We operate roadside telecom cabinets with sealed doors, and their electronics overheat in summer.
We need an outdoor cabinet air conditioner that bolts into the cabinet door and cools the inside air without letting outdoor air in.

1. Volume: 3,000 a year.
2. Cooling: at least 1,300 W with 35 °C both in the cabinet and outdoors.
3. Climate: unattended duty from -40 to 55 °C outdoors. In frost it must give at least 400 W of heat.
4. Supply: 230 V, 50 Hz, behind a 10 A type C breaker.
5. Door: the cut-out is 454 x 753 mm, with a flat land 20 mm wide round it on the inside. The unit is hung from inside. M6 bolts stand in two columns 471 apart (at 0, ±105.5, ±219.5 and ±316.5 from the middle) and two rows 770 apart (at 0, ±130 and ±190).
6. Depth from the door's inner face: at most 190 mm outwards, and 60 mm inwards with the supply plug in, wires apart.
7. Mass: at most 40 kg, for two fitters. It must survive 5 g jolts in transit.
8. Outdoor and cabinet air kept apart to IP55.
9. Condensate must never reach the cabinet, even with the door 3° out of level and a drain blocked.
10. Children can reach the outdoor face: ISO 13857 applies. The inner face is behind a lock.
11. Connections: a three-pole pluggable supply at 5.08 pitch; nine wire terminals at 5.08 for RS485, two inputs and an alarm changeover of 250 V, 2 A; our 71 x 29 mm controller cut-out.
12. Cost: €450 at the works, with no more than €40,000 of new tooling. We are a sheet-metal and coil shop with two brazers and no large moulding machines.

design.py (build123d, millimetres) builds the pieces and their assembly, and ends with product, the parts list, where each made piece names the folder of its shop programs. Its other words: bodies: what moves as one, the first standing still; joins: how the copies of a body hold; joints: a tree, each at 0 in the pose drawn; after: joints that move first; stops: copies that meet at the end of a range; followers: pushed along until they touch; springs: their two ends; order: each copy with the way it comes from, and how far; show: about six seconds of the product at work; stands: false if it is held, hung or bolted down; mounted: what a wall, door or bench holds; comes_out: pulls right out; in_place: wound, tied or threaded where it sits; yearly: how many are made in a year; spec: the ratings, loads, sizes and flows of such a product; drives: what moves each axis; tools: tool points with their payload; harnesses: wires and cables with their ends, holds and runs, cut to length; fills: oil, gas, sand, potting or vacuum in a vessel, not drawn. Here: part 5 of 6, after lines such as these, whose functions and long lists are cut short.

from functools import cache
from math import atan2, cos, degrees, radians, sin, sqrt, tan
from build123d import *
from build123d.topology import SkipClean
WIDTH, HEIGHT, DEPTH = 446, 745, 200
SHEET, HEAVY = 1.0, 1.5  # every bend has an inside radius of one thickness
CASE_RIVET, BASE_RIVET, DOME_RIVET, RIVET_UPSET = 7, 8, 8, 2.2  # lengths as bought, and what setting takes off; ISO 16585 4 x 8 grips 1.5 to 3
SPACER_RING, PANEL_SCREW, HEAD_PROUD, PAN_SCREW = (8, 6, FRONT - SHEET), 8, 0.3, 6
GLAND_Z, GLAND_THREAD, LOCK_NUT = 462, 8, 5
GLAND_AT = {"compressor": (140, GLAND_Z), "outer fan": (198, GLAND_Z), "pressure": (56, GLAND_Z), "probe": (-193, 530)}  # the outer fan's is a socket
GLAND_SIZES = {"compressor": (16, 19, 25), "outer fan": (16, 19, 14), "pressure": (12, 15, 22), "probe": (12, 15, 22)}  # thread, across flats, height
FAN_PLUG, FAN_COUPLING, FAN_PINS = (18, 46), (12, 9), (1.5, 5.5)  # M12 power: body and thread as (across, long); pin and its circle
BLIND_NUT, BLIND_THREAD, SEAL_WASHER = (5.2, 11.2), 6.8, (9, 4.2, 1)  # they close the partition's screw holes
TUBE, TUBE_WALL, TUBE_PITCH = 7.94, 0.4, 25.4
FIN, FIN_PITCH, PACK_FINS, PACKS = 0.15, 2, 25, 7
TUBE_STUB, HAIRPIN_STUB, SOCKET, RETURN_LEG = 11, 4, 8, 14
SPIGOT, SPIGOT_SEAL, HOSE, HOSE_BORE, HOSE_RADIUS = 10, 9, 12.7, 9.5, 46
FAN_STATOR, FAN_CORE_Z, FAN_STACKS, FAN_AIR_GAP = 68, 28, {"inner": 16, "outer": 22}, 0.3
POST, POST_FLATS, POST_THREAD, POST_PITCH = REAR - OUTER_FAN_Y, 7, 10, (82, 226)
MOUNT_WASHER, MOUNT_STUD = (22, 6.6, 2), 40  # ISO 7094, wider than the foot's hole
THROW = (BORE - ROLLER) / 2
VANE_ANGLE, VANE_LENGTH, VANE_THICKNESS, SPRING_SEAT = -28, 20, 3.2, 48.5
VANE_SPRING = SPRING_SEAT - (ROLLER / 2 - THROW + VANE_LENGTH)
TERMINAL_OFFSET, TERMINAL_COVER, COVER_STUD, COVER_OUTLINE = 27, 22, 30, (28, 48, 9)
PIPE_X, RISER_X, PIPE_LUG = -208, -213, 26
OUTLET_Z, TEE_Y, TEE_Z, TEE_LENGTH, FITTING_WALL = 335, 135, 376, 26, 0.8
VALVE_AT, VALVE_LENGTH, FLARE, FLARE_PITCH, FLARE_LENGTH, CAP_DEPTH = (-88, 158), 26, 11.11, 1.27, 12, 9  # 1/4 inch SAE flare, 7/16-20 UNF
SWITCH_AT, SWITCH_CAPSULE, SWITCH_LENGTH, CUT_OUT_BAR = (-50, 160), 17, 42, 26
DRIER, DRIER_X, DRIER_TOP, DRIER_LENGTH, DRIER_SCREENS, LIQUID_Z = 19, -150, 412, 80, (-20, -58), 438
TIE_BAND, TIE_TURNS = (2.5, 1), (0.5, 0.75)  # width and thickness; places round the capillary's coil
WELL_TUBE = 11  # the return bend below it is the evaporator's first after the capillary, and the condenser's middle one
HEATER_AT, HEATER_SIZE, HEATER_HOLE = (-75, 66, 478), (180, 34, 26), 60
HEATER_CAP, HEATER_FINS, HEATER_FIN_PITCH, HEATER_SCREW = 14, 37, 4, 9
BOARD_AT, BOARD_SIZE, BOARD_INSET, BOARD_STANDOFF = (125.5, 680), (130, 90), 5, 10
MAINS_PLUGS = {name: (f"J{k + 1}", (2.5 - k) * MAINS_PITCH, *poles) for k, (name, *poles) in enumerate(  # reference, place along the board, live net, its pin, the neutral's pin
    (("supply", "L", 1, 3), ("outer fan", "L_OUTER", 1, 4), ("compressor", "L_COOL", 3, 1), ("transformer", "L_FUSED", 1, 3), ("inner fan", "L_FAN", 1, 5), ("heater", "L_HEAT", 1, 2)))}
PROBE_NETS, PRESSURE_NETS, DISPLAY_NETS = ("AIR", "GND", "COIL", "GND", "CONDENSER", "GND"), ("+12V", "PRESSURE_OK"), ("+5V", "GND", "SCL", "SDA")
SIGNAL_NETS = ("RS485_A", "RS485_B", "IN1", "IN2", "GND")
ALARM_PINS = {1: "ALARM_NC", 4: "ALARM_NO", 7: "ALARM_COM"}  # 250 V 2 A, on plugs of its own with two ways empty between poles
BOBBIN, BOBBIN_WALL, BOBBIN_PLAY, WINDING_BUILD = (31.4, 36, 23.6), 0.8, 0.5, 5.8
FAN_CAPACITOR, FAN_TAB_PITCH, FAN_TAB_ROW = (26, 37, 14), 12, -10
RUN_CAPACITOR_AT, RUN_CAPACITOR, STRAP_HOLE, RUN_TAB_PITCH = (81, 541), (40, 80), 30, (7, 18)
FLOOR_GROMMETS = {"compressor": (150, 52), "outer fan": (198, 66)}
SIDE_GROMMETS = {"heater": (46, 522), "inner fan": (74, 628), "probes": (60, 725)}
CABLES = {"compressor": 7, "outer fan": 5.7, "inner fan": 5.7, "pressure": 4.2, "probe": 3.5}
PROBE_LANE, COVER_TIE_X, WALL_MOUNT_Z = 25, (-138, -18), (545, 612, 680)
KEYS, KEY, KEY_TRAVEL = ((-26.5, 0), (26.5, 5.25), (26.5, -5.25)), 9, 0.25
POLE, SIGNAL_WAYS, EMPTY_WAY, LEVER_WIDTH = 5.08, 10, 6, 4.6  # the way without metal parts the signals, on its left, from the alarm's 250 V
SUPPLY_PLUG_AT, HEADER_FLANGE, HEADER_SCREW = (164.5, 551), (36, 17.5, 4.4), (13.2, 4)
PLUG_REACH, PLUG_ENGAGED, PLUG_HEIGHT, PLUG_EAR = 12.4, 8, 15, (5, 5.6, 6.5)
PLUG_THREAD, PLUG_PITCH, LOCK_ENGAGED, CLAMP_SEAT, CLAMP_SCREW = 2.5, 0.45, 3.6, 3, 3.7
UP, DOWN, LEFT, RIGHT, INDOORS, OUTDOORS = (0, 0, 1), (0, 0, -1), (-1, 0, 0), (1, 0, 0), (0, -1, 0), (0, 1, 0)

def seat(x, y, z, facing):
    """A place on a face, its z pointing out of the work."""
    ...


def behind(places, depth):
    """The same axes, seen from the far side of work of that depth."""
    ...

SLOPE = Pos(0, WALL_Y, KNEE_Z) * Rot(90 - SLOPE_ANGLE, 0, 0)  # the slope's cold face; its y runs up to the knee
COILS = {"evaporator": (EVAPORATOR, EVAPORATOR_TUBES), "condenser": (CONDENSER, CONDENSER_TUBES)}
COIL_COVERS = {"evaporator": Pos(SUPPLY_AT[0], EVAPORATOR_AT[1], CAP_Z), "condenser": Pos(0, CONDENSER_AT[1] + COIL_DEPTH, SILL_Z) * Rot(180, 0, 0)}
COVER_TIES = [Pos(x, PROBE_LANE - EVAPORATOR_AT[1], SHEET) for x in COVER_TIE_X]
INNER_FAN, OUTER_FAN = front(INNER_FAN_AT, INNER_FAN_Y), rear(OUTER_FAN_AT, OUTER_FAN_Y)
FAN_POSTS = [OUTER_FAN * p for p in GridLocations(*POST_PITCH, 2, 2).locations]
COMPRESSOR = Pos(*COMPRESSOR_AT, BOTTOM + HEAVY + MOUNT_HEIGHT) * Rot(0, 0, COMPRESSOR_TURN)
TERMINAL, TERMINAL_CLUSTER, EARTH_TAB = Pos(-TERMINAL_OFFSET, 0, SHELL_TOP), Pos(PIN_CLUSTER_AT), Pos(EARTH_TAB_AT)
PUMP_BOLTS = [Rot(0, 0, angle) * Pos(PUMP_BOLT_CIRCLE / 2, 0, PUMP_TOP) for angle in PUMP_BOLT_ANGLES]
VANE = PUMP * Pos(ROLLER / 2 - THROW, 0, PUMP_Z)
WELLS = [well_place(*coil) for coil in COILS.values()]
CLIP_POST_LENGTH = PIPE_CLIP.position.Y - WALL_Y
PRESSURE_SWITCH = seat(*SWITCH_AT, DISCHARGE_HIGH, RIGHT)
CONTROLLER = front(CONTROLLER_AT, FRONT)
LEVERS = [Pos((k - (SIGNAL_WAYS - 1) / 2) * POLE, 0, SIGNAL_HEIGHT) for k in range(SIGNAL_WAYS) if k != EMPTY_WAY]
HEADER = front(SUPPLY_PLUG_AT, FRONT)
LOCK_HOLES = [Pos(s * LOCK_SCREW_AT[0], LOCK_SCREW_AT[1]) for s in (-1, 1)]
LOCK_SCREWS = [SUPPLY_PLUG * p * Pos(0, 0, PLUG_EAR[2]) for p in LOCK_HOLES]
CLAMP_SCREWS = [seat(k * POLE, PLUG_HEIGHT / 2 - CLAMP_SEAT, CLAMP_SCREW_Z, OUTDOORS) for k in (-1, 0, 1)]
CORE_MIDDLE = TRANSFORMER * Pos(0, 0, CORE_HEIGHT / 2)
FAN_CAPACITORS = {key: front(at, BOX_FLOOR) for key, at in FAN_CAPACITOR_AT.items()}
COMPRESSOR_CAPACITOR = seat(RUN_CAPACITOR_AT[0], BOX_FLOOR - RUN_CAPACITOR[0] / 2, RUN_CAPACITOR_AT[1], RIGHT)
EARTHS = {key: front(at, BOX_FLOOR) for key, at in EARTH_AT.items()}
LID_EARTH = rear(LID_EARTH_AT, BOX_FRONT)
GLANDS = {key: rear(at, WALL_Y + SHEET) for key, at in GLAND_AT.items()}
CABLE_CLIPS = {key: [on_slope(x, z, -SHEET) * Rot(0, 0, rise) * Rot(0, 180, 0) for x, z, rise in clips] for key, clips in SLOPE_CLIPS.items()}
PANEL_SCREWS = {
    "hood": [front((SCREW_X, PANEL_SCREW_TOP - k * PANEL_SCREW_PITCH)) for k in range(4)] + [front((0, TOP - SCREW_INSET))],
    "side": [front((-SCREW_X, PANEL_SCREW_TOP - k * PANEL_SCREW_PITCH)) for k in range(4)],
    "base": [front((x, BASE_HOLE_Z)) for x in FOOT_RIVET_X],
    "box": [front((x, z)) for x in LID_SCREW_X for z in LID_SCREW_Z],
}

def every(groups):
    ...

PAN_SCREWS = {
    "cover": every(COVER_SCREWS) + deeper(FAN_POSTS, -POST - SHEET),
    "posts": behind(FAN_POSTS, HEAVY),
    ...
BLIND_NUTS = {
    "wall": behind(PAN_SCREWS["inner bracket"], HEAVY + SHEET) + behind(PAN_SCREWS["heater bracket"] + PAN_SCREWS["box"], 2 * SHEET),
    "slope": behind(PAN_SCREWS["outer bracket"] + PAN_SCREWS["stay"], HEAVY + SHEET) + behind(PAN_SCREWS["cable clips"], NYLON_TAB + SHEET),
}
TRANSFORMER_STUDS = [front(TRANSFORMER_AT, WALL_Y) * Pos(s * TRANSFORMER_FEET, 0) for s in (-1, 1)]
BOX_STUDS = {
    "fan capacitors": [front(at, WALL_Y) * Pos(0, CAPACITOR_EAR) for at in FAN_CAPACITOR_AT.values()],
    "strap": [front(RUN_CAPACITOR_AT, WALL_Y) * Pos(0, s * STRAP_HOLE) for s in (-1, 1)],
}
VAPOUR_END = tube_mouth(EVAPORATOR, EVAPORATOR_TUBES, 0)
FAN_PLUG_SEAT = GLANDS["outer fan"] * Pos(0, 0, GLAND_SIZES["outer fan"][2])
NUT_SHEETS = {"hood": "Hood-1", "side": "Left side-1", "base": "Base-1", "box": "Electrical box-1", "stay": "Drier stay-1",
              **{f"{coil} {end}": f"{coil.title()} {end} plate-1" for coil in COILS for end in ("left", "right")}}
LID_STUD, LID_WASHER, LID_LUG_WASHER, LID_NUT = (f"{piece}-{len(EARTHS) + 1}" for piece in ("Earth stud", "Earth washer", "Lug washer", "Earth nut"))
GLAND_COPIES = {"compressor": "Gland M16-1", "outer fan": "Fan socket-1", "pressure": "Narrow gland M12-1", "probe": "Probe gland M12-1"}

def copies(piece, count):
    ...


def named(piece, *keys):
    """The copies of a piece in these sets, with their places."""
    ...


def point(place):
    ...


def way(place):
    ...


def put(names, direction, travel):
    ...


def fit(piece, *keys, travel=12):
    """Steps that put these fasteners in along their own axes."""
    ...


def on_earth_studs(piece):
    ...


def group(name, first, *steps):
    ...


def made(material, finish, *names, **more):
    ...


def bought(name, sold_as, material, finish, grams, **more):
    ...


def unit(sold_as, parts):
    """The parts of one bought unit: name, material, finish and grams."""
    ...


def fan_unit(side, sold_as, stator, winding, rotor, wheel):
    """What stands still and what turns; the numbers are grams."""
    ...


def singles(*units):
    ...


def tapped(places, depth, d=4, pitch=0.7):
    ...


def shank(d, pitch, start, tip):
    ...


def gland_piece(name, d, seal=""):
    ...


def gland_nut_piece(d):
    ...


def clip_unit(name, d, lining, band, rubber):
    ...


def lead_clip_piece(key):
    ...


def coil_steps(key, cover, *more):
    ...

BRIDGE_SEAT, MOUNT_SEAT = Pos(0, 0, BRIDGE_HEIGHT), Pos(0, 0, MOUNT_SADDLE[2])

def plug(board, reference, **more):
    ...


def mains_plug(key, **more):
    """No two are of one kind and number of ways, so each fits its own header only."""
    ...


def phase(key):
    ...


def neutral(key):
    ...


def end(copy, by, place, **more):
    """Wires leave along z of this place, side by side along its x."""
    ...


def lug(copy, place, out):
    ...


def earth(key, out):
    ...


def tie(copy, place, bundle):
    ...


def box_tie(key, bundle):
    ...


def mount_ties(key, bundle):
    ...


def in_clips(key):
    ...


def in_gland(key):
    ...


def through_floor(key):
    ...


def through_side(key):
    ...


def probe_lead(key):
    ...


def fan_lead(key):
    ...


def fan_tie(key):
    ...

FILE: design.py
def fan_box_ends(key, lug_way):
    tabs = FAN_CAPACITORS[key] * Pos(0, FAN_TAB_ROW, FAN_CAPACITOR[2] + 1)
    return {"capacitor": end(f"Fan capacitor-{list(FAN_CAPACITORS).index(key) + 1}", "spade 4.8", tabs, pitch=FAN_TAB_PITCH),
            "plug": mains_plug(key, fitted_in_place=True), "earth": earth(key, lug_way)}


def fan_nets(key):
    return MAINS_PLUGS[key][2], f"{key.upper().replace(' ', '_')}_AUX", FAN_AMPS[key]


def fan_cable(key, far_end):
    """Black feeds the main winding, brown the auxiliary one through its capacitor, and blue is their return."""
    live, auxiliary, amps = fan_nets(key)
    return {"kind": "4x0.5 cable", "d": CABLES[key], "from": "motor", "to": far_end,
            "cores": [[live, "1", "1", "black", amps], [auxiliary, "2", "2", "brown", amps], ["N", "3", "3", "blue", amps], ["PE", "4", "4", "green-yellow"]]}


def fan_wires(key, lead):
    (live, auxiliary, amps), size = fan_nets(key), "0.5 mm2"
    return [[live, phase(key), "capacitor.1", f"{size} black", amps], [live, "capacitor.1", f"{lead}.1", f"{size} black", amps], [auxiliary, "capacitor.2", f"{lead}.2", f"{size} brown", amps],
            ["N", neutral(key), f"{lead}.3", f"{size} blue", amps], ["PE", f"{lead}.4", "earth.1", f"{size} green-yellow"]]


RUN_TABS = COMPRESSOR_CAPACITOR * Pos(0, 0, RUN_CAPACITOR[1] / 2 + 3)
PRIMARY, SECONDARY = (CORE_MIDDLE * Pos(0, s * (BOBBIN[1] / 2 - 4), BOBBIN[2] / 2) for s in (1, -1))
HEATER_LEADS = Pos(HEATER_AT) * Pos((HEATER_SIZE[0] - HEATER_CAP) / 2, 0, HEATER_SIZE[2] / 2) * Rot(0, 0, 90)
SWITCH_PAIR, PROBE_PAIR = ({"by": "JST SM 2", "at": [GLAND_AT[key][0], 60, GLAND_AT[key][1]], "row": RIGHT} for key in ("pressure", "probe"))
PRESSURE_CORES = list(zip(PRESSURE_NETS, "12", ("red", "white")))
SUPPLY_AMPS, COMPRESSOR_AMPS, FAN_AMPS = 3.7, 3, {"inner fan": 0.26, "outer fan": 0.4}  # at 55 C outdoors
UP_RIGHT, UP_LEFT = (0.6, 0, 0.8), (-0.6, 0, 0.8)

OUTLET_TIE = seat(PIPE_X, VAPOUR_END.Y - TUBE / 2, TEE_Z, INDOORS) * Rot(0, 0, 90)
SIGNAL_COLOURS = ("yellow", "green", "white", "grey", "black")

HARNESSES = [
    {"name": "Supply", "after": "Probe-2",
     "ends": {"header": end("Supply header-1", "spade 2.8", HEADER * Pos(0, 0, -10) * Rot(180, 0, 0), pitch=POLE), "plug": mains_plug("supply"), "earth": earth("supply", UP_RIGHT)},
     "holds": {"wall": box_tie("supply", 6)},
     "runs": [["header", 115, [178, 40, 535], "wall", 85, "plug"], ["wall", 105, [203, 60, 615], [202, 88, 606], "earth"]],
     "wires": [["L", "header.1", phase("supply"), "1.0 mm2 brown", SUPPLY_AMPS], ["N", "header.2", neutral("supply"), "1.0 mm2 blue", SUPPLY_AMPS], ["PE", "header.3", "earth.1", "1.0 mm2 green-yellow"]]},
    {"name": "Compressor", "after": "Probe-2",
     "ends": {"motor": end("Compressor shell-1", "mould", COMPRESSOR * TERMINAL * seat(0, COVER_OUTLINE[1] / 2, TERMINAL_COVER / 2, OUTDOORS), drawn="Terminal cover-1"),
              "strip": {"by": "strip", "at": [*FLOOR_GROMMETS["compressor"], 526], "along": UP},
              "capacitor": end("Run capacitor-1", "spade 6.3", RUN_TABS,
                               pins={pin: point(RUN_TABS * Pos(u * RUN_TAB_PITCH[0] / 2, v * RUN_TAB_PITCH[1] / 2)) for pin, u, v in (("1", -1, 1), ("2", 1, 1), ("3", -1, -1))}),
              "plug": mains_plug("compressor", fitted_in_place=True), "earth": earth("compressor", DOWN)},
     "holds": {**in_clips("compressor"), "gland": in_gland("compressor"), "fork": {"at": [156, 52, 586], "along": UP}},
     "runs": [["motor", 88, "clip 1", 80, "clip 2", 69, "clip 3", 152, [100, 125, 430], [122, 153, 447], "gland", 105, through_floor("compressor"), "strip"],
              ["strip", 61, "fork", 74, [153, 52, 625], "plug"], ["fork", 67, [158, 66, 554], "capacitor"], ["strip", 149, [154, 44, 556], [170, 44, 552], [171, 56, 516], [171, 84, 512], "earth"]],
     "cables": [{"kind": "4x1.0 silicone cable", "d": CABLES["compressor"], "from": "motor", "to": "strip",
                 "cores": [["L_COOL", "C", "1", "brown", COMPRESSOR_AMPS], ["N", "R", "2", "blue", COMPRESSOR_AMPS], ["START", "S", "3", "black", 1.5], ["PE", "E", "4", "green-yellow"]]}],
     "wires": [["L_COOL", phase("compressor"), "strip.1", "1.0 mm2 brown", COMPRESSOR_AMPS], ["N", neutral("compressor"), "capacitor.1", "1.0 mm2 blue", COMPRESSOR_AMPS], ["N", "capacitor.2", "strip.2", "1.0 mm2 blue", COMPRESSOR_AMPS],
               ["START", "capacitor.3", "strip.3", "1.0 mm2 black", 1.5], ["PE", "strip.4", "earth.1", "1.0 mm2 green-yellow"]]},
    {"name": "Outer fan lead", "after": "Probe-2",
     "ends": {"motor": fan_lead("outer fan"), "plug": end("Fan socket-1", "M12 power 4", FAN_PLUG_SEAT * Pos(0, 0, FAN_PLUG[1]), drawn="Fan plug-1")},
     "holds": {"bracket": fan_tie("outer fan"), **in_clips("outer fan")},
     "runs": [["motor", 28, "bracket", 132, [82, 121, 378], [102, 110, 403], "clip 1", 165, [180, 118, 417], [190, 160, 417], [196, 182, 440], "plug"]],
     "cables": [fan_cable("outer fan", "plug")]},
    {"name": "Outer fan", "after": "Probe-2",
     "ends": {"socket": end("Fan socket-1", "lead", *behind([GLANDS["outer fan"]], GLAND_THREAD), pitch=2.5), **fan_box_ends("outer fan", UP_RIGHT)},
     "holds": {"wall": box_tie("outer fan", 5.7), "split": {"at": [204, 68, 564], "along": UP}, "fork": {"at": [180, 54, 606], "along": [-0.5, 0, 0.87]}},
     "runs": [{"via": ["socket", 92, through_floor("outer fan"), "wall", 28, "split"], "cover": "sleeve"}, ["split", 55, "fork", 64, "plug"],
              ["fork", 33, [180, 58, 590], "capacitor"], ["split", 72, [206, 76, 580], [206, 88, 572], [204, 92, 552], "earth"]],
     "wires": fan_wires("outer fan", "socket")},
    {"name": "Inner fan", "after": "Probe-2",
     "ends": {"motor": fan_lead("inner fan"), "strip": {"by": "strip", "at": [60, *SIDE_GROMMETS["inner fan"]], "along": RIGHT}, **fan_box_ends("inner fan", UP_LEFT)},
     "holds": {"bracket": fan_tie("inner fan"), "fork": {"at": [82, 58, 624], "along": [0.87, 0, 0.5]}},
     "runs": [["motor", 28, "bracket", 82, through_side("inner fan"), "strip"], ["strip", 30, "fork", 42, "plug"], ["fork", 48, [76, 56, 602], "capacitor"],
              ["strip", 115, [80, 80, 626], [78, 90, 630], [56, 90, 626], [50, 93, 595], "earth"]],
     "cables": [fan_cable("inner fan", "strip")], "wires": fan_wires("inner fan", "strip")},
    {"name": "Heater", "after": "Probe-2",
     "ends": {"heater": end("Heater-1", "lead", HEATER_LEADS, pitch=3), "plug": mains_plug("heater", fitted_in_place=True)},
     "holds": {"wall": box_tie("heater", 5)},
     "runs": [{"via": ["heater", 115, through_side("heater"), "wall", 95, [54, 54, 622], "plug"], "cover": "white sleeve"}],
     "wires": [["L_HEAT", phase("heater"), "heater.1", "0.75 mm2 silicone red", 2.2], ["N", neutral("heater"), "heater.2", "0.75 mm2 silicone blue", 2.2]]},
    {"name": "Transformer primary", "after": "Probe-2",
     "ends": {"winding": end("Transformer bobbin-1", "lead", PRIMARY, pitch=4), "plug": mains_plug("transformer")},
     "runs": [["winding", 55, [122, 56, 633], "plug"]],
     "wires": [["L_FUSED", phase("transformer"), "winding.1", "0.5 mm2 red", 0.03], ["N", neutral("transformer"), "winding.2", "0.5 mm2 red", 0.03]]},
    {"name": "Transformer secondary", "after": "Probe-2",
     "ends": {"winding": end("Transformer bobbin-1", "lead", SECONDARY, pitch=4), "plug": plug("Control", "J7")},
     "holds": {"wall": box_tie("transformer", 4)},
     "runs": [{"via": ["winding", 140, [112, 42, 600], [72, 24, 622], "wall", 65, "plug"], "cover": "sleeve"}],
     "wires": [[f"AC{k}", f"plug.{k}", f"winding.{k}", "0.5 mm2 yellow", 0.36] for k in (1, 2)]},
    {"name": "Pressure switch", "after": "Probe-2",
     "ends": {"switch": end("Pressure switch-1", "lead", PRESSURE_SWITCH * Pos(0, 0, SWITCH_LENGTH)), "pair": {**SWITCH_PAIR, "out": OUTDOORS, "mates": "Sensors.pair", "fitted_in_place": True}},
     "holds": {"gland": in_gland("pressure")},
     "runs": [["switch", 103, [34, 158, 452], "gland", 39, "pair"]],
     "cables": [{"kind": "2x0.25 cable", "d": CABLES["pressure"], "from": "pair", "to": "switch", "cores": [[net, pin, pin, colour, 0.035] for net, pin, colour in PRESSURE_CORES]}]},
    {"name": "Condenser probe", "after": "Probe-2",
     "ends": {"probe": probe_lead("condenser"), "pair": {**PROBE_PAIR, "out": OUTDOORS, "mates": "Sensors.condenser", "fitted_in_place": True}},
     "holds": {"gland": in_gland("probe")},
     "runs": [["probe", 148, [-202, 146, 618], [-196, 144, 550], "gland", 39, "pair"]],
     "cables": [{"kind": "2x0.14 cable", "d": CABLES["probe"], "from": "pair", "to": "probe",
                 "cores": [[PROBE_NETS[k + 3], str(k), str(k), colour, 0.001] for k, colour in enumerate(("brown", "white"), 1)]}]},
    {"name": "Sensors", "after": "Probe-2",
     "ends": {"coil": probe_lead("coil"), "air": probe_lead("air"), "condenser": {**PROBE_PAIR, "out": INDOORS, "mates": "Condenser probe.pair"},
              "plug": plug("Control", "J8", fitted_in_place=True),
              "pair": {**SWITCH_PAIR, "out": INDOORS, "mates": "Pressure switch.pair"}, "switch plug": plug("Control", "J11", fitted_in_place=True)},
     "holds": {**{f"cover {k}": tie("Coil cover-1", COIL_COVERS["evaporator"] * p * BRIDGE_SEAT, 4.8) for k, p in enumerate(COVER_TIES, 1)}, **mount_ties("box", 5.4),
               "pipe": tie("Evaporator outlet pipe-1", OUTLET_TIE, 2),
               **{name: {"at": [x, *SIDE_GROMMETS["probes"]], "along": RIGHT} for name, x in (("fork", 30), ("inner fork", 52))}},
     "runs": [{"via": ["coil", 108, [-203, 17, 296], [-208, 27, 335], "pipe", 125, [-204, 28, 432], [-168, PROBE_LANE, 436], "cover 1"], "cover": "bonded"},
              ["condenser", 130, [-192, 30, 516], [-184, PROBE_LANE, 460], "cover 1", 121, "cover 2", 147, [30, PROBE_LANE, 465], "box 1"],
              ["pair", 105, [36, PROBE_LANE, 490], "box 1", 69, "box 2", 70, "box 3", 90, [16, 36, 716], [12, 52, 724], "fork"],
              {"via": ["air", 45, [22, 60, 712], "fork"], "cover": "bonded"}, ["fork", 22, "inner fork", 48, "plug"], ["inner fork", 66, [84, 54, 722], "switch plug"]],
     "wires": [*[[net, f"plug.{k + 1}", f"{('air', 'coil', 'condenser')[k // 2]}.{k % 2 + 1}", "AWG26 black", 0.001] for k, net in enumerate(PROBE_NETS)],
               *[[net, f"switch plug.{pin}", f"pair.{pin}", f"AWG24 {colour}", 0.035] for net, pin, colour in PRESSURE_CORES]]},
    {"name": "Display", "after": "Probe-2",
     "ends": {"control": plug("Control", "J9"), "display": plug("Display", "J1")},
     "runs": [{"via": ["control", 150, [150, 50, 712], [140, 40, 680], "display"], "cover": "sleeve"}],
     "wires": [[net, f"control.{k}", f"display.{k}", f"AWG26 {colour}", 0.05] for k, (net, colour) in enumerate(zip(DISPLAY_NETS, ("red", "black", "yellow", "white")), 1)]},
    {"name": "Signals", "after": "Probe-2",
     "ends": {"control": plug("Control", "J10"), "terminals": plug("Terminal", "J2")},
     "holds": {"wall": box_tie("signals", 4.6)},
     "runs": [{"via": ["control", 70, "wall", 150, [172, 22, 642], [128, 28, 624], "terminals"], "cover": "sleeve"}],
     "wires": [[net, f"control.{k}", f"terminals.{k}", f"AWG24 {colour}", 0.06] for k, (net, colour) in enumerate(zip(SIGNAL_NETS, SIGNAL_COLOURS), 1)]},
    {"name": "Alarm", "after": "Probe-2",  # orange: it may be live when the unit's plug is out
     "ends": {"control": plug("Control", "J12"), "terminals": plug("Terminal", "J3")},
     "holds": {"wall": box_tie("alarm", 4.6)},
     "runs": [{"via": ["control", 80, "wall", 170, [180, 30, 602], [142, 38, 570], [122, 44, 535], "terminals"], "cover": "sleeve"}],
     "wires": [[net, f"control.{pin}", f"terminals.{pin}", "0.5 mm2 orange", 2] for pin, net in ALARM_PINS.items()]},
    {"name": "Lid earth", "after": "Probe-2",
     "ends": {"box": earth("lid", RIGHT), "lid": lug(LID_STUD, LID_EARTH, RIGHT)},
     "holds": {"wall": box_tie("lid", 3)},
     "runs": [["box", 95, [165, 84, 736], [200, 62, 736], "wall", 140, [198, 52, 694], [176, 36, 698], [192, 24, 708], [194, 14, 720], "lid"]],
     "wires": [["PE", "box.1", "lid.1", "1.0 mm2 green-yellow"]]},
]


GALVANISED, CORE_STEEL, POWDER, ZINC = "galvanised steel DX51D", "electrical steel M400-50A", "#cdd0c8 paint", "zinc steel"
STAINLESS = {"material": "stainless steel 304", "finish": "stainless steel"}
BLACK_FOAM, GREEN, PALE_SILICONE = "black rubber", "#4f9a6a plastic", "#c9cdc6 plastic"
CARTRIDGE, NARROW_SEAL = "neutral-cure silicone sealant, from the cartridge", ", with reducing seal 2 to 5"
ROTARY = "hermetic rotary compressor R134a 12.6 cm3, motor 230 V 480 W, with accumulator"
INNER_BLOWER = "centrifugal fan 190, external-rotor motor 230 V 58 W, ball bearings, thermal cut-out"
OUTER_BLOWER = "centrifugal fan 220, external-rotor motor 230 V 85 W IP55, ball bearings, thermal cut-out"
TACTILE, SPRING_BLOCK = "tactile switch 6 x 6 x 8, 12 V 50 mA", "spring terminal block 5.08, 10 ways, the seventh without metal, 250 V 10 A"
SCREW_PLUG = "screw plug, pluggable 5.08, 3 poles, 320 V 12 A, with locking flanges"
CUT_OUT = f"encapsulated high-pressure switch on a 1/4 inch copper tail, opens at {CUT_OUT_BAR} bar, closes at 20, 24 V 1 A, with lead"
SCHRADER = "Schrader access valve, 1/4 inch SAE flare to 1/4 inch solder socket, 45 bar, with core and sealing cap"
LOCK_NAMES, UNLOCKED = ("left lock screw", "right lock screw"), round(360 * LOCK_ENGAGED / PLUG_PITCH)
PLUG_COPIES = ["Supply plug-1", *copies("Clamp screw", 3)]
COMPRESSOR_PARTS = [
    ("stator", CORE_STEEL, "steel", 2150), ("winding", "copper", "copper", 800), ("leads", "PBT-GF30", "white plastic", 8),
    ("muffler", "steel DC01", "steel", 55), ("discharge stub", "copper", "copper", 7), ("suction stub", "copper", "copper", 5),
    ("cylinder", "cast iron", "cast iron", 750), ("main bearing", "cast iron", "cast iron", 300), ("lower bearing", "cast iron", "cast iron", 235),
    ("reed", "spring steel", "steel", 3), ("shaft", "ductile iron", "steel", 250), ("rotor", CORE_STEEL, "steel", 1000),
    ("roller", "cast iron", "steel", 95), ("vane", "high-speed steel M2", "steel", 12), ("vane spring", "spring steel", "steel", 1), ("accumulator", "mild steel S235", "black paint", 240),
]
COMPRESSOR_UNIT = unit(ROTARY, [(f"Compressor {name}", *rest) for name, *rest in COMPRESSOR_PARTS])
COMPRESSOR_COPIES = ["Compressor shell-1", *singles(COMPRESSOR_UNIT), *copies("Compressor bolt", len(PUMP_BOLTS))]
INNER_FIXED, INNER_TURNING = fan_unit("Inner", INNER_BLOWER, stator=255, winding=180, rotor=410, wheel=200)
OUTER_FIXED, OUTER_TURNING = fan_unit("Outer", OUTER_BLOWER, stator=350, winding=205, rotor=510, wheel=260)
TRANSFORMER_UNIT = unit("safety transformer EI 48, 230 V to 14 V, 5 VA, with thermal fuse", [
    ("Transformer frame", GALVANISED, ZINC, 20), ("Transformer core", CORE_STEEL, "blackened steel", 205), ("Transformer bobbin", "PBT-GF30 V0", "white plastic", 5),
    ("Primary winding", "copper", "copper", 17), ("Secondary winding", "copper", "copper", 23)])
KEY_NAMES = ("set key", "up key", "down key")
BOX_STUD_COPIES = copies("Box stud", len(every(BOX_STUDS))) + copies("Transformer stud", len(TRANSFORMER_STUDS))
PIPE_CLIPS = {"Drier clip": "Filter drier-1", "Pipe clip": "Condenser inlet pipe-1"}
LEAD_CLIPS = [hold["by"] for key in CABLE_CLIPS for hold in in_clips(key).values()]
COLD, WARM = way(SLOPE), way(SLOPE * Rot(180, 0, 0))
EVAPORATOR_SEALS = copies("Evaporator seal", 2) + copies("Evaporator side seal", 2)
EVAPORATOR_PINS, CONDENSER_PINS = (list(named("Hairpin", key)) for key in COILS)

product = {
    "name": "Outdoor cabinet air conditioner",
    "yearly": 3000,
    "pieces": {
        **made(GALVANISED, POWDER, "Base", "Hood", "Left side", "Inner panel", "Outdoor cover", "End flange", "Side flange", "Box lid"),
        **made(GALVANISED, ZINC, "Partition", "Evaporator left plate", "Evaporator right plate", "Condenser left plate", "Condenser right plate", "Coil cover", "Condenser sill",
               "Inner fan bracket", "Outer fan bracket", "Heater bracket", "Electrical box", "Capacitor strap", "Partition stiffener", "Drier stay"),
        **made("steel DC01", POWDER, "Inner inlet ring", "Outer inlet ring"),
        **made("foam", BLACK_FOAM, "End gasket", "Side gasket", "Panel gasket", "Evaporator seal", "Evaporator side seal", "Condenser seal", "Condenser top seal", "Pipe seal",
               "Upper lining", "Slope lining", "Lower lining", "Foot lining", "Pan lining", "Side lining", "Top lining", "Capacitor pad"),
        **made("copper", "copper", "Hairpin", set=True),
        **made("copper", "copper", "Return bend", "Discharge pipe", "Condenser inlet pipe", "Liquid pipe", "Evaporator outlet pipe", "Suction pipe",
               "Charging tube", "Probe well", "Capillary", "Capillary bush"),
        **made("PET", "#f1f0f4 plastic", "Shock label", "Caution label"),
        **made("PET", "#9ba1a9 plastic", "Wiring label"), **made("PET", "#a9adb0 plastic", "Rating label"),
        **made("aluminium 3003-H14", "#1b4158 paint", "Evaporator fins"),  # pressed from strip that is bought with its blue water-shedding coat
        **made("aluminium 3003-H14", "aluminium", "Condenser fins"),
        **made("stainless steel 304", "stainless steel", "Drain pan", "Pan end", "Drain spigot", "Overflow pipe", "Coil baffle", "Mount sleeve", "Spacer ring"),
        **made("ABS V0", "#17181f plastic", "Controller housing"), **made("PC", "#3a3f4b clear", "Overlay", flexible=True),
        **made("FR4", "green plastic", "Control board", "Display board", "Terminal board"),

        **COMPRESSOR_UNIT,
        **bought("Compressor bolt", ROTARY, "bolt steel 23MnB4", "blackened steel", 7.5),
        **bought("Compressor shell", ROTARY, "mild steel S235", "black paint", 2150,
                 threads=[{"male": True, "d": 4, "pitch": 0.7, "from": point(TERMINAL * Pos(0, 0, TERMINAL_COVER - 5)), "to": point(TERMINAL * Pos(0, 0, COVER_STUD))}]),
        **bought("Terminal cover", "moulded compressor plug with overload protector, earth contact and lead, 250 V 10 A", "PBT-GF30 V0", "black plastic", 40),
        **bought("Terminal gasket", "compressor terminal gasket 28 x 48 x 1.5, silicone", "silicone", "#a8452f plastic", 0.7),
        **bought("Compressor mount", "compressor mounting grommet 26 x 23.5, bore 12, EPDM 40 Shore A", "rubber EPDM", "black rubber", 8),
        **INNER_FIXED, **INNER_TURNING, **OUTER_FIXED, **OUTER_TURNING,
        **bought("Heater", "insulated PTC air heater 230 V 500 W with thermostat and thermal fuse", "aluminium 6063-T6", "aluminium", 190,
                 threads=tapped(behind([Pos(HEATER_AT).inverse() * p for p in PAN_SCREWS["heater"]], SHEET), 8)),
        **bought("Filter drier", "spun copper filter drier 19 x 80, molecular sieve, 42 bar", "copper", "copper", 27),
        **bought("Service tee", "copper solder tee 3/8 x 5/16 x 1/4 inch", "copper", "copper", 7),
        **bought("Discharge tee", "copper solder tee 5/16 x 5/16 x 1/4 inch", "copper", "copper", 6),
        **unit(CUT_OUT, [("Pressure switch", "brass CW617N", "brass", 25), ("Pressure switch tail", "copper", "copper", 9)]),
        **bought("Access valve", SCHRADER, "brass CW617N", "brass", 13, threads=shank(FLARE, FLARE_PITCH, FLARE_LENGTH - VALVE_LENGTH, -VALVE_LENGTH)),
        **bought("Valve cap", SCHRADER, "brass CW617N", "brass", 8, threads=tapped([Pos()], CAP_DEPTH, FLARE, FLARE_PITCH)),
        **clip_unit("Drier clip", DRIER, "rubber EPDM", 3.5, 1.5), **clip_unit("Pipe clip", TUBE, "silicone", 2, 0.7),
        **lead_clip_piece("compressor"), **lead_clip_piece("outer fan"),
        **bought("Capillary tie", "nylon cable tie 100 x 2.5, UV-resistant", "PA6", "black plastic", 0.2, flexible=True),
        **bought("Suction sleeve", "slit closed-cell pipe insulation 10 x 6", "foam", BLACK_FOAM, 15),
        **bought("Sealant", CARTRIDGE, "silicone", PALE_SILICONE, 56), **bought("Seam sealant", f"weatherproof {CARTRIDGE}", "silicone", PALE_SILICONE, 5),
        **bought("Drain hose", "silicone hose 9.5 x 12.7", "silicone", PALE_SILICONE, 16, tube=HOSE, flexible=True),
        **bought("Duckbill", "slip-on duckbill drain end for 12.7 hose, silicone", "silicone", PALE_SILICONE, 0.6),
        **bought("Hose clip", "spring band hose clip 13", "stainless spring steel 301", "stainless steel", 2, flexible=True),
        **bought("Grommet", "cable grommet 14 x 10 for 1 mm sheet, EPDM", "rubber EPDM", "black rubber", 1),
        **bought("Pipe grommet", "grommet 14 x 8 for 1 mm sheet, silicone", "silicone", "#a8452f plastic", 1),
        **bought("Charging grommet", "grommet 10 x 6 for 1.5 mm sheet, silicone", "silicone", "#a8452f plastic", 0.6),
        **bought("Drain grommet", "grommet 14 x 9 for 1 mm sheet, EPDM", "rubber EPDM", "black rubber", 1),
        **bought("Hose grommet", "grommet 18 x 12.7 for 1.5 mm sheet, EPDM", "rubber EPDM", "black rubber", 1.3),
        **gland_piece("Gland M16", 16), **gland_nut_piece(16), **gland_nut_piece(12),
        **gland_piece("Narrow gland M12", 12, NARROW_SEAL), **gland_piece("Probe gland M12", 12, NARROW_SEAL),
        **bought("Fan socket", "panel socket M12 power, 3 poles and earth, 630 V 12 A, IP67, M16 x 1.5 with O-ring and leads", "PA6 V0", "black plastic", 8,
                 threads=shank(16, 1.5, 0, GLAND_THREAD) + tapped([Pos(0, 0, GLAND_SIZES["outer fan"][2])], -FAN_COUPLING[1], FAN_COUPLING[0], 1)),
        **bought("Fan plug", "moulded plug M12 power, 3 poles and earth, 630 V 12 A, IP67", "PA6 V0", "black plastic", 14, threads=shank(FAN_COUPLING[0], 1, 0, FAN_COUPLING[1])),
        **bought("Tie mount", "self-adhesive nylon tie mount 20 x 20", "PA6", "white plastic", 0.9),
        **TRANSFORMER_UNIT,
        **bought("Fan capacitor", "motor capacitor CBB61 2 uF 450 V", "PBT-GF30 V0", "black plastic", 20),
        **bought("Run capacitor", "motor capacitor CBB65 20 uF 450 V", "aluminium 1050-H14", "aluminium", 120),
        **bought("Probe", "NTC temperature probe 10 k, 5 x 25", "copper", "copper", 3),
        **bought("Probe clip", "self-adhesive nylon clip 5", "PA6", "white plastic", 1),
        **bought("Display", "LED display, three digits of 0.56 inch and three status dots, 2 V 0.2 W", "PBT-GF30", "#23272d plastic", 6, inside="#b9c0c2 plastic"),
        **bought("Key switch", TACTILE, "PA6", "black plastic", 0.2), **bought("Switch plunger", TACTILE, "PA6", "black plastic", 0.05),
        **bought("Signal terminal", SPRING_BLOCK, "PA6 V0", "#6fae78 plastic", 14), **bought("Terminal lever", SPRING_BLOCK, "PA6 V0", "#f4694f plastic", 0.15),
        **bought("Supply header", "through-panel header, pluggable 5.08, 3 poles, 320 V 12 A, with threaded flanges", "PA6 V0", GREEN, 6,
                 threads=tapped(LOCK_HOLES, HEADER_FLANGE[2], PLUG_THREAD, PLUG_PITCH)),
        **bought("Supply plug", SCREW_PLUG, "PA6 V0", GREEN, 4, threads=tapped(CLAMP_SCREWS, -CLAMP_SCREW, PLUG_THREAD, PLUG_PITCH)),
        **bought("Clamp screw", SCREW_PLUG, "cold-heading steel C10C", ZINC, 0.3, threads=shank(PLUG_THREAD, PLUG_PITCH, 0, CLAMP_SCREW)),
        **bought("Lock screw", SCREW_PLUG, "cold-heading steel C10C", ZINC, 0.5, threads=shank(PLUG_THREAD, PLUG_PITCH, PLUG_EAR[2] - 1, PLUG_EAR[2] + LOCK_ENGAGED)),

        **bought("Panel screw", "countersunk cross-recess screw ISO7046 M4x8 A2", "stainless steel 304", "stainless steel", 0.9, threads=shank(4, 0.7, 1.6, PANEL_SCREW - HEAD_PROUD)),
        **bought("Screw M4", "cross-recess pan head screw M4 x 6, A2, with locking patch DIN 267-28", "stainless steel 304", "stainless steel", 1.5, threads=shank(4, 0.7, 0, PAN_SCREW)),
        **bought("Fan post", "hexagon spacer M4 x 85, 7 across flats, tapped at both ends, A2", "stainless steel 304", "stainless steel", 27,
                 threads=tapped([Pos(), *behind([Pos()], -POST)], POST_THREAD)),
        **bought("Lid screw", "countersunk cross-recess screw ISO7046 M3x6 A2", "stainless steel 304", "stainless steel", 0.4, threads=shank(3, 0.5, 1.25, 6)),
        **bought("Case rivet", f"sealed countersunk blind rivet 4 x {CASE_RIVET}, steel, painted head", "cold-heading steel C10C", "#e2e3dc paint", 0.6, set=True),
        **bought("Base rivet", f"sealed countersunk blind rivet 4 x {BASE_RIVET}, steel, painted head", "cold-heading steel C10C", "#e2e3dc paint", 0.7, set=True),
        **bought("Dome rivet", f"sealed dome blind rivet 4 x {DOME_RIVET}, A2", "stainless steel 304", "stainless steel", 1, set=True),
        **bought("Mount washer", "extra large washer ISO7094 M6 A2", "stainless steel 304", "stainless steel", 5.4),
        **bought("Sealing washer", "bonded sealing washer M4, A2 with EPDM lip", "stainless steel 304", "stainless steel", 0.3),
        **bought("Blind nut M4", "self-clinching blind nut M4, closed end", "free-cutting steel 11SMnPb30", ZINC, 1.5, threads=tapped([Pos()], BLIND_THREAD)),
        **bought("Clip standoff", "self-clinching blind standoff M4 x 16", "free-cutting steel 11SMnPb30", ZINC, 4, threads=tapped([Pos(0, 0, CLIP_POST_LENGTH)], -BLIND_THREAD)),
        "Screw M3": {"bought": "ISO7045 M3x6", "finish": "blackened steel"},
        "Tapping screw": {"bought": "TAPPING 2.2x6.5"},
        "Clinch nut M4": {"bought": "CLINCH M4"}, "Clinch nut M3": {"bought": "CLINCH M3"},
        "Board standoff": {"bought": "STANDOFF M3x10"}, "Terminal standoff": {"bought": "STANDOFF M3x8"},
        "Mount stud": {"bought": f"STUD M6x{MOUNT_STUD}"}, "Box stud": {"bought": "STUD M4x10"}, "Earth stud": {"bought": "STUD M4x12"},
        "Mount nut": {"bought": "ISO7040 M6", **STAINLESS}, "Cover nut": {"bought": "ISO10511 M4", **STAINLESS}, "Nut M4": {"bought": "ISO10511 M4"},
        "Transformer stud": {"bought": "STUD M3x10"}, "Nut M3": {"bought": "ISO10511 M3"}, "Lug washer": {"bought": "ISO7089 M4"},
        "Earth nut": {"bought": "ISO4032 M4"}, **bought("Earth washer", "serrated lock washer DIN 6798 A 4.3", "spring steel", ZINC, 0.15),
    },
    "bodies": {
        "case": [],  # the compressor sways on its mounts, and the terminals' levers and clamp screws move
        "inner impeller": singles(INNER_TURNING),  # the bearings' inner rings turn with both fans
        "outer impeller": singles(OUTER_TURNING),
        "crank": ["Compressor shaft-1", "Compressor rotor-1", "Compressor roller-1"],  # the roller turns freely on its eccentric
        "vane": ["Compressor vane-1"],
        **{name: [f"Switch plunger-{k}"] for k, name in enumerate(KEY_NAMES, 1)},  # the overlay bows with it
        "supply plug": PLUG_COPIES,
        **{name: [f"Lock screw-{k}"] for k, name in enumerate(LOCK_NAMES, 1)},
    },
    "joins": [
        # self-clinching: the sheet flows into an undercut and round a knurl, before any powder coat
        *[[nut, sheet, "press"] for key, sheet in NUT_SHEETS.items() for nut in named("Clinch nut M4", key)],
        *[[c, "Electrical box-1", "press"] for c in [*named("Clinch nut M3", "box"), *copies("Board standoff", 4), *BOX_STUD_COPIES, *copies("Earth stud", len(EARTHS))]],
        *[[c, "Box lid-1", "press"] for c in [*named("Clinch nut M3", "lid"), *copies("Terminal standoff", 4), LID_STUD]],
        *[[c, "Base-1", "press"] for c in copies("Mount stud", 3)],
        *[[c, "Partition-1", "press"] for c in [*named("Blind nut M4", *BLIND_NUTS), "Clip standoff-1"]],
        # the hairpins are expanded into the fins' collars and the end plates by a bullet
        *[[pin, c, "crimp"] for key in COILS for pin in named("Hairpin", key) for c in [*copies(f"{key.title()} fins", PACKS), NUT_SHEETS[f"{key} left"], NUT_SHEETS[f"{key} right"]]],
        # torch brazes under nitrogen: copper-phosphorus from copper to copper, silver filler and flux on the brass valve
        *[[bend, pin, "solder"] for key in COILS for k, bend in enumerate(named("Return bend", key)) for pin in list(named("Hairpin", key))[k:k + 2]],
        *[[a, b, "solder"] for line in (
            ("Compressor discharge stub-1", "Discharge pipe-1", "Discharge tee-1", "Condenser inlet pipe-1", CONDENSER_PINS[0]),
            ("Discharge tee-1", "Pressure switch tail-1"),
            (CONDENSER_PINS[-1], "Liquid pipe-1", "Filter drier-1", "Capillary-1", "Capillary bush-1", EVAPORATOR_PINS[-1]),
            (EVAPORATOR_PINS[0], "Evaporator outlet pipe-1", "Service tee-1", "Suction pipe-1", "Compressor suction stub-1"),
            ("Access valve-1", "Charging tube-1", "Service tee-1")) for a, b in zip(line, line[1:])],
        *[[f"Probe well-{k}", list(named("Return bend", key))[WELL_TUBE // 2], "solder"] for k, key in enumerate(COILS, 1)],
        *[[f"{clip} cushion-1", other, "clamp"] for clip, pipe in PIPE_CLIPS.items() for other in (f"{clip}-1", pipe)],
        *[[c, "Capillary-1", "tie"] for c in copies("Capillary tie", len(TIE_TURNS))],
        *[[c, "Drain pan-1", "weld"] for c in ("Pan end-1", "Pan end-2", "Drain spigot-1", "Overflow pipe-1")],  # TIG, watertight
        ["Coil baffle-1", "Drain pan-1", "weld"],  # TIG stitches on its legs and along its back edge
        # self-adhesive foam, film and mounts, sealant, and contact cement on the sleeve
        *[[f"{c}-1", "Inner panel-1", "glue"] for c in ("Shock label", "Wiring label", "Rating label", "Caution label", "Panel gasket")],
        *[[c, "Inner panel-1", "glue"] for c in EVAPORATOR_SEALS],
        *[[f"{end} gasket-{k}", f"{end} flange-{k}", "glue"] for end in ("End", "Side") for k in (1, 2)],
        *[[a, b, "glue"] for a in copies("End gasket", 2) for b in copies("Side gasket", 2)], ["Overlay-1", "Controller housing-1", "glue"],
        *[[f"{c}-1", "Partition-1", "glue"] for c in ("Upper lining", "Slope lining", "Lower lining", "Foot lining", "Pipe seal")],
        *[["Sealant-1", f"{c}-1", "glue"] for c in ("Partition", "Base", "Left side", "Hood")], ["Pan lining-1", "Drain pan-1", "glue"],
        *[["Seam sealant-1", c, "glue"] for c in ("Base-1", "Left side-1", "Hood-1", *copies("End flange", 2), *copies("Side flange", 2))],
        ["Drain pan-1", "Partition-1", "glue"],  # riveted on a film of sealant that isn't drawn
        *[[f"{c}-1", "Hood-1", "glue"] for c in ("Side lining", "Top lining", "Condenser top seal")],
        ["Side lining-2", "Left side-1", "glue"], ["Condenser seal-1", "Outdoor cover-1", "glue"],
        ["Suction sleeve-1", "Suction pipe-1", "glue"], ["Capacitor pad-1", "Capacitor strap-1", "glue"],
        *[[mount, "Electrical box-1", "glue"] for mount in named("Tie mount", "box")],
        ["Probe clip-1", "Electrical box-1", "glue"], ["Probe clip-1", "Probe-2", "clamp"], ["Probe-1", "Probe well-1", "glue"], ["Probe-3", "Probe well-2", "glue"],  # heat-conducting silicone
        *[join for k, pipe in enumerate(("Drain spigot-1", "Overflow pipe-1"), 1)
          for join in ([f"Hose clip-{k}", f"Drain hose-{k}", "clamp"], [f"Drain hose-{k}", pipe, "press"], [f"Duckbill-{k}", f"Drain hose-{k}", "press"])],
        ["Controller housing-1", "Box lid-1", "snap"],
        *[[c, "Display board-1", "solder"] for c in ["Display-1", *copies("Key switch", 3)]], ["Signal terminal-1", "Terminal board-1", "solder"],
    ],

    "joints": [
        {"name": "inner fan", "type": "hinge", "on": "case", "moves": "inner impeller", "at": point(INNER_FAN * Pos(0, 0, FAN_CORE_Z)), "axis": OUTDOORS},
        {"name": "outer fan", "type": "hinge", "on": "case", "moves": "outer impeller", "at": point(OUTER_FAN * Pos(0, 0, FAN_CORE_Z)), "axis": INDOORS},
        {"name": "compressor", "type": "hinge", "on": "case", "moves": "crank", "at": point(COMPRESSOR * Pos(0, 0, 80)), "axis": UP},
        {"name": "vane", "type": "slide", "on": "case", "moves": "vane", "at": point(VANE), "axis": way(VANE * seat(0, 0, 0, RIGHT)), "range": [0, 2 * THROW]},
        *[{"name": name, "type": "slide", "on": "case", "moves": name, "at": point(CONTROLLER * Pos(at)), "axis": OUTDOORS, "range": [0, KEY_TRAVEL]}  # the switch's dome returns it
          for name, at in zip(KEY_NAMES, KEYS)],
        {"name": "supply plug", "type": "slide", "on": "case", "moves": "supply plug", "at": point(HEADER), "axis": INDOORS, "range": [0, PLUG_ENGAGED], "comes_out": True,
         "after": dict.fromkeys(LOCK_NAMES, UNLOCKED)},
        *[{"name": name, "type": "screw", "on": "case", "moves": name, "at": point(place), "axis": INDOORS, "pitch": PLUG_PITCH, "range": [0, UNLOCKED], "comes_out": True}
          for name, place in zip(LOCK_NAMES, LOCK_SCREWS)],
    ],
    "stops": [
        *[{"joint": name, "at": KEY_TRAVEL, "between": [f"Switch plunger-{k + 1}", f"Key switch-{k + 1}"]} for k, name in enumerate(KEY_NAMES)],
        {"joint": "supply plug", "at": 0, "between": ["Supply plug-1", "Supply header-1"]},
    ],
    "followers": [{"joint": "vane", "between": ["Compressor vane-1", "Compressor roller-1"], "toward": -1}],
    "springs": [{"copy": "Compressor vane spring-1", "from": ["vane", point(VANE * Pos(VANE_LENGTH, 0))], "to": ["case", point(VANE * Pos(VANE_LENGTH + VANE_SPRING, 0))]}],
    "drives": [  # all direct: 2,500, 2,600 and 2,850 rpm
        {"joint": "inner fan", "by": ["Inner fan stator-1", "Inner fan rotor-1"], "rated": 0.13, "peak": 0.2, "speed": 15000, "brake": False},
        {"joint": "outer fan", "by": ["Outer fan stator-1", "Outer fan rotor-1"], "rated": 0.19, "peak": 0.3, "speed": 15600, "brake": False},
        {"joint": "compressor", "by": ["Compressor stator-1", "Compressor rotor-1"], "rated": 1.35, "peak": 3.2, "speed": 17100, "brake": False},
    ],
    "tools": [],  # it works on air and carries nothing
    # Supplies: 230 V 2.9 A (3.7 at 55 C outdoors) from the cabinet's breaker, through plug, header and the control board's T6.3 A fuse, in 1.0 mm2;
    #           14 V AC 0.36 A from the transformer, in 0.5 mm2; 12 V DC for the relays and 5 V for the logic, made on the control board.
    # Compressor with overload protector: cooling relay and run capacitor, 1.0 mm2 silicone cable, through the box's bottom and a gland in the partition.
    # Outer fan: a solid-state relay and a capacitor of its own, 0.5 mm2, through a sealed socket in the partition.
    # Inner fan: fan relay and its own capacitor, 0.5 mm2, through the box's left wall.
    # Heater with thermostat and thermal fuse: heating relay, 0.75 mm2 silicone, through the box's left wall.
    # Air, coil and condenser probes: three analogue inputs, AWG26, through the upper grommet of the box's left wall; the last also through a gland, with a plug pair behind it.
    # High-pressure switch: in series with the cooling relay's coil, and read by an input; 0.25 mm2, through a gland of its own and the same grommet.
    # Display and keys, RS485 and two inputs: AWG26 and AWG24 from the lid to the control board.
    # Alarm contact, fed from outside with up to 250 V 2 A: a T2 A fuse in its common on the terminal board, then 0.5 mm2 in a sleeve of its own to the alarm relay.
    # Earth: header to its stud in the box, and from a stud each to the three motors and the lid.
    #        Partition, heater, case, panel and cover are bonded by their rivets and screws, on bare seats.
    "harnesses": HARNESSES,
    "order": [
        group("pan", "Drain pan-1", put("Pan end-1", LEFT, 10), put("Pan end-2", RIGHT, 10), put(["Drain spigot-1", "Overflow pipe-1"], DOWN, 20), put("Coil baffle-1", UP, 50),
              {"put": ["Pan lining-1"], "path": [[0, 0, -3], [0, 70, 0]]}),
        *coil_steps("evaporator", "Coil cover-1", put("Probe well-1", LEFT, 15)),
        *coil_steps("condenser", "Condenser sill-1", put("Probe well-2", LEFT, 15), put("Pipe grommet-1", LEFT, 12)),
        group("liquid line", "Filter drier-1", put("Liquid pipe-1", UP, 15), put("Capillary-1", DOWN, 15), put("Capillary bush-1", RIGHT, 20)),
        group("charging line", "Charging tube-1", put("Access valve-1", OUTDOORS, 15)),
        group("outlet line", "Evaporator outlet pipe-1", put("Service tee-1", UP, 15)),
        group("stay", "Drier stay-1", *fit("Clinch nut M4", "stay"), put("Charging grommet-1", RIGHT, 30)),
        group("partition", "Partition-1", *fit("Blind nut M4", *BLIND_NUTS), put("Clip standoff-1", INDOORS, 20),
              put("Partition stiffener-1", OUTDOORS, 20), *fit("Dome rivet", "stiffener"), put("@stay", WARM, 20), *fit("Screw M4", "stay"),
              put(copies("Drain grommet", 2), COLD, 12), put(["Slope lining-1", "Lower lining-1"], COLD, 15), put("Foot lining-1", INDOORS, 10)),
        {"put": ["Base-1"]}, *fit("Clinch nut M4", "base"), put(copies("Mount stud", 3), DOWN, 45), put(copies("Hose grommet", 2), UP, 12),
        put("@partition", UP, 30), *fit("Base rivet", "foot"),
        put("@pan", COLD, 40), *fit("Dome rivet", "pan"),
        {"put": ["@evaporator"], "path": [[0, 0, 16], [0, -100, 0]]}, *fit("Sealing washer", "evaporator"), *fit("Screw M4", "evaporator"),
        put("@condenser", OUTDOORS, 40), *fit("Sealing washer", "condenser"), *fit("Screw M4", "condenser"),
        {"group": "compressor", "steps": [{"put": COMPRESSOR_COPIES}, put(copies("Compressor mount", 3), DOWN, 15), put(copies("Mount sleeve", 3), DOWN, 30)]},
        put("@compressor", UP, 45),
        *[{"put": [f"Mount {part}-{k + 1}"], "path": [[0, 0, 16], out]} for part in ("washer", "nut") for k, out in enumerate(([WIDTH, 0, 0], [0, 50, 0], [0, 50, 0]))],
        {"put": ["Discharge pipe-1"], "path": [[0, 0, SOCKET + 1], [0, 150, 0]]},
        put("@liquid line", LEFT, 100), {"put": copies("Capillary tie", len(TIE_TURNS)), "in_place": "tied"},
        {"put": ["Discharge tee-1"], "path": [[-SOCKET - 2, 0, 0], [0, 100, 0]]}, put("Condenser inlet pipe-1", LEFT, 130),
        put(["Pressure switch-1", "Pressure switch tail-1"], OUTDOORS, 90), put("@outlet line", LEFT, 60),
        {"put": ["Suction pipe-1"], "path": [[0, 0, SOCKET + 1], [-100, 0, 0]]}, put("@charging line", RIGHT, 100),
        # the circuit is tested, evacuated and charged through the access valve
        put("Valve cap-1", OUTDOORS, 90), *[{"put": [f"{clip}{part}-1"], "in_place": "opened"} for clip in PIPE_CLIPS for part in (" cushion", "")],
        *fit("Screw M4", "drier clip", "pipe clip", travel=90),
        *[{"put": [copy], "path": [[0, 24, 0], *([[0, 0, 260]] if key == "probe" else [[0, 0, -15], [0, 90, 0]])]} for key, copy in GLAND_COPIES.items()],
        put([*copies("Gland nut M16", 2), *copies("Gland nut M12", 2)], INDOORS, 12),
        *[{"put": [copy], "path": [[0, 0, COVER_STUD + 1], [0, 70, 0]]} for copy in ("Terminal gasket-1", "Terminal cover-1")],
        *[{"put": [copy], "path": [[0, 0, 9], [0, 70, 0]]} for copy in (*named("Sealing washer", "terminal"), "Cover nut-1")],
        {"put": ["Suction sleeve-1"], "in_place": "opened"}, {"put": ["Pipe seal-1"], "in_place": "opened"}, put("Upper lining-1", INDOORS, 20),
        *[step for k in (1, 2) for step in (group(f"hose {k}", f"Drain hose-{k}", put(f"Hose clip-{k}", COLD, 20)), {"put": [f"@hose {k}"], "in_place": "threaded"})],
        put(copies("Duckbill", 2), DOWN, 12),
        group("outer fan", "Outer fan bracket-1", put(singles(OUTER_FIXED, OUTER_TURNING), OUTDOORS, 20), *fit("Screw M4", "outer motor"),
              put(copies("Fan post", len(FAN_POSTS)), OUTDOORS, 20), *fit("Screw M4", "posts")),
        put("@outer fan", OUTDOORS, 170), *fit("Screw M4", "outer bracket"),
        put("Fan plug-1", OUTDOORS, 100), {"put": LEAD_CLIPS[:1], "path": [[0, 20, 0], [25, 0, 50], [0, 130, 0]]}, put(LEAD_CLIPS[1:], OUTDOORS, 150), *fit("Screw M4", "cable clips"),
        group("inner fan", "Inner fan bracket-1", put(singles(INNER_FIXED, INNER_TURNING), INDOORS, 20), *fit("Screw M4", "inner motor")),
        put("@inner fan", INDOORS, 30), *fit("Screw M4", "inner bracket"),
        put("Heater bracket-1", INDOORS, 30), *fit("Screw M4", "heater bracket"), put("Heater-1", INDOORS, 50), *fit("Screw M4", "heater"),
        group("strap", "Capacitor strap-1", put("Capacitor pad-1", OUTDOORS, 45)),
        group("box", "Electrical box-1",
              *[{"put": [nut], "path": [[0, 5, 0], [BOARD_AT[0] - place.position.X, 0, 0], [0, -30, 0]]} for size in ("M4", "M3") for nut, place in named(f"Clinch nut {size}", "box").items()],
              put([*copies("Board standoff", 4), *BOX_STUD_COPIES, *copies("Earth stud", len(EARTHS))], OUTDOORS, 15), *fit("Grommet", "box"),
              {"put": ["Run capacitor-1"], "path": [[0, -5, 0], [20, 0, 0], [0, -100, 0]]}, on_earth_studs("Earth washer"),
              put(singles(TRANSFORMER_UNIT), INDOORS, 100), put(copies("Nut M3", 2), INDOORS, 100),
              put(["Control board-1", *copies("Fan capacitor", 2)], INDOORS, 100), put("@strap", INDOORS, 100),
              put(copies("Nut M4", len(every(BOX_STUDS))), INDOORS, 100), *fit("Screw M3", "board", travel=100), put("Probe clip-1", LEFT, 10), *fit("Tie mount", "box")),
        put("@box", INDOORS, 30), *fit("Screw M4", "box", travel=100),
        put(["Probe-1", "Probe-3"], way(WELLS[0]), 30), put("Probe-2", UP, 30),
        on_earth_studs("Lug washer"), on_earth_studs("Earth nut"),
        group("display", "Display board-1", put("Display-1", INDOORS, 10), *[put([f"Key switch-{k}", f"Switch plunger-{k}"], INDOORS, 10) for k in (1, 2, 3)]),
        group("controller", "Controller housing-1", put("@display", OUTDOORS, 25), put(copies("Tapping screw", 3), OUTDOORS, 20), put("Overlay-1", INDOORS, 10)),
        group("terminals", "Terminal board-1", put(["Signal terminal-1", *copies("Terminal lever", len(LEVERS))], INDOORS, 10)),
        group("lid", "Box lid-1", *fit("Clinch nut M3", "lid"), put([*copies("Terminal standoff", 4), LID_STUD], INDOORS, 15),
              *[put(copy, OUTDOORS, 15) for copy in (LID_WASHER, LID_LUG_WASHER, LID_NUT)], put("@controller", INDOORS, 25),
              put("@terminals", OUTDOORS, 20), *fit("Screw M3", "terminal board"), put("Supply header-1", INDOORS, 20), *fit("Screw M3", "header")),
        put("@lid", INDOORS, 30), put(copies("Lid screw", 2), INDOORS, 12),
        group("left side", "Left side-1", *fit("Clinch nut M4", "side"), put("Side lining-2", RIGHT, 40)),
        group("hood", "Hood-1", *fit("Clinch nut M4", "hood"), put("Side lining-1", LEFT, 20), put(["Top lining-1", "Condenser top seal-1"], DOWN, 20)),
        {"put": ["Sealant-1"], "in_place": "poured"},  # both beads are gunned, this one from the open sides and top
        put("@left side", LEFT, 50), *fit("Case rivet", "left"), *fit("Base rivet", "left"),
        {"put": ["@hood"], "path": [[10, 0, 15], [60, 0, 0]]},  # it closes on a slant, so that it presses the bead and doesn't wipe it off
        *fit("Case rivet", "right", "seam", "wall top", "condenser"), *fit("Base rivet", "right"),
        group("outdoor cover", "Outdoor cover-1", put(["Outer inlet ring-1", "Condenser seal-1"], INDOORS, 10), *fit("Dome rivet", "outer ring")),
        put("@outdoor cover", OUTDOORS, 30), *fit("Screw M4", "cover"),
        group("inner panel", "Inner panel-1", put(["Inner inlet ring-1", "Panel gasket-1"], OUTDOORS, 15), *fit("Dome rivet", "inner ring"),
              *[put(seal, OUTDOORS, 15) for seal in EVAPORATOR_SEALS], put(copies("Spacer ring", len(every(PANEL_SCREWS))), OUTDOORS, 5)),
        put("@inner panel", INDOORS, 30), *fit("Panel screw", "panel"),
        put("Side flange-1", RIGHT, 10), put("Side flange-2", LEFT, 10), put("End flange-1", UP, 10), put("End flange-2", DOWN, 10), *fit("Panel screw", "flanges"),
        {"put": ["Seam sealant-1"], "in_place": "poured"},
        put("Side gasket-1", RIGHT, 25), put("Side gasket-2", LEFT, 25), put("End gasket-1", UP, 25), put("End gasket-2", DOWN, 25),
        put(["Shock label-1", "Wiring label-1", "Rating label-1", "Caution label-1"], INDOORS, 15),
        put(PLUG_COPIES, INDOORS, 15), put(copies("Lock screw", 2), INDOORS, 15),
    ],
    "show": [
        {"light": True, "seconds": 0.3},
        {"move": {"set key": KEY_TRAVEL}, "seconds": 0.3},
        {"move": {"set key": 0, "up key": KEY_TRAVEL}, "seconds": 0.3},
        {"move": {"up key": 0, "down key": KEY_TRAVEL}, "seconds": 0.3},
        {"move": {"down key": 0, "inner fan": 360}, "seconds": 1.4},
        {"move": {"inner fan": 1800, "outer fan": 1440, "compressor": 1800}, "seconds": 4, "steady": True},
    ],
    "fills": [{"in": "Compressor shell-1", "of": "ester oil", "litres": 0.25}],  # and about 350 g of R134a round the whole circuit
    "stands": False,
    "mounted": [*copies("End flange", 2), *copies("Side flange", 2)],
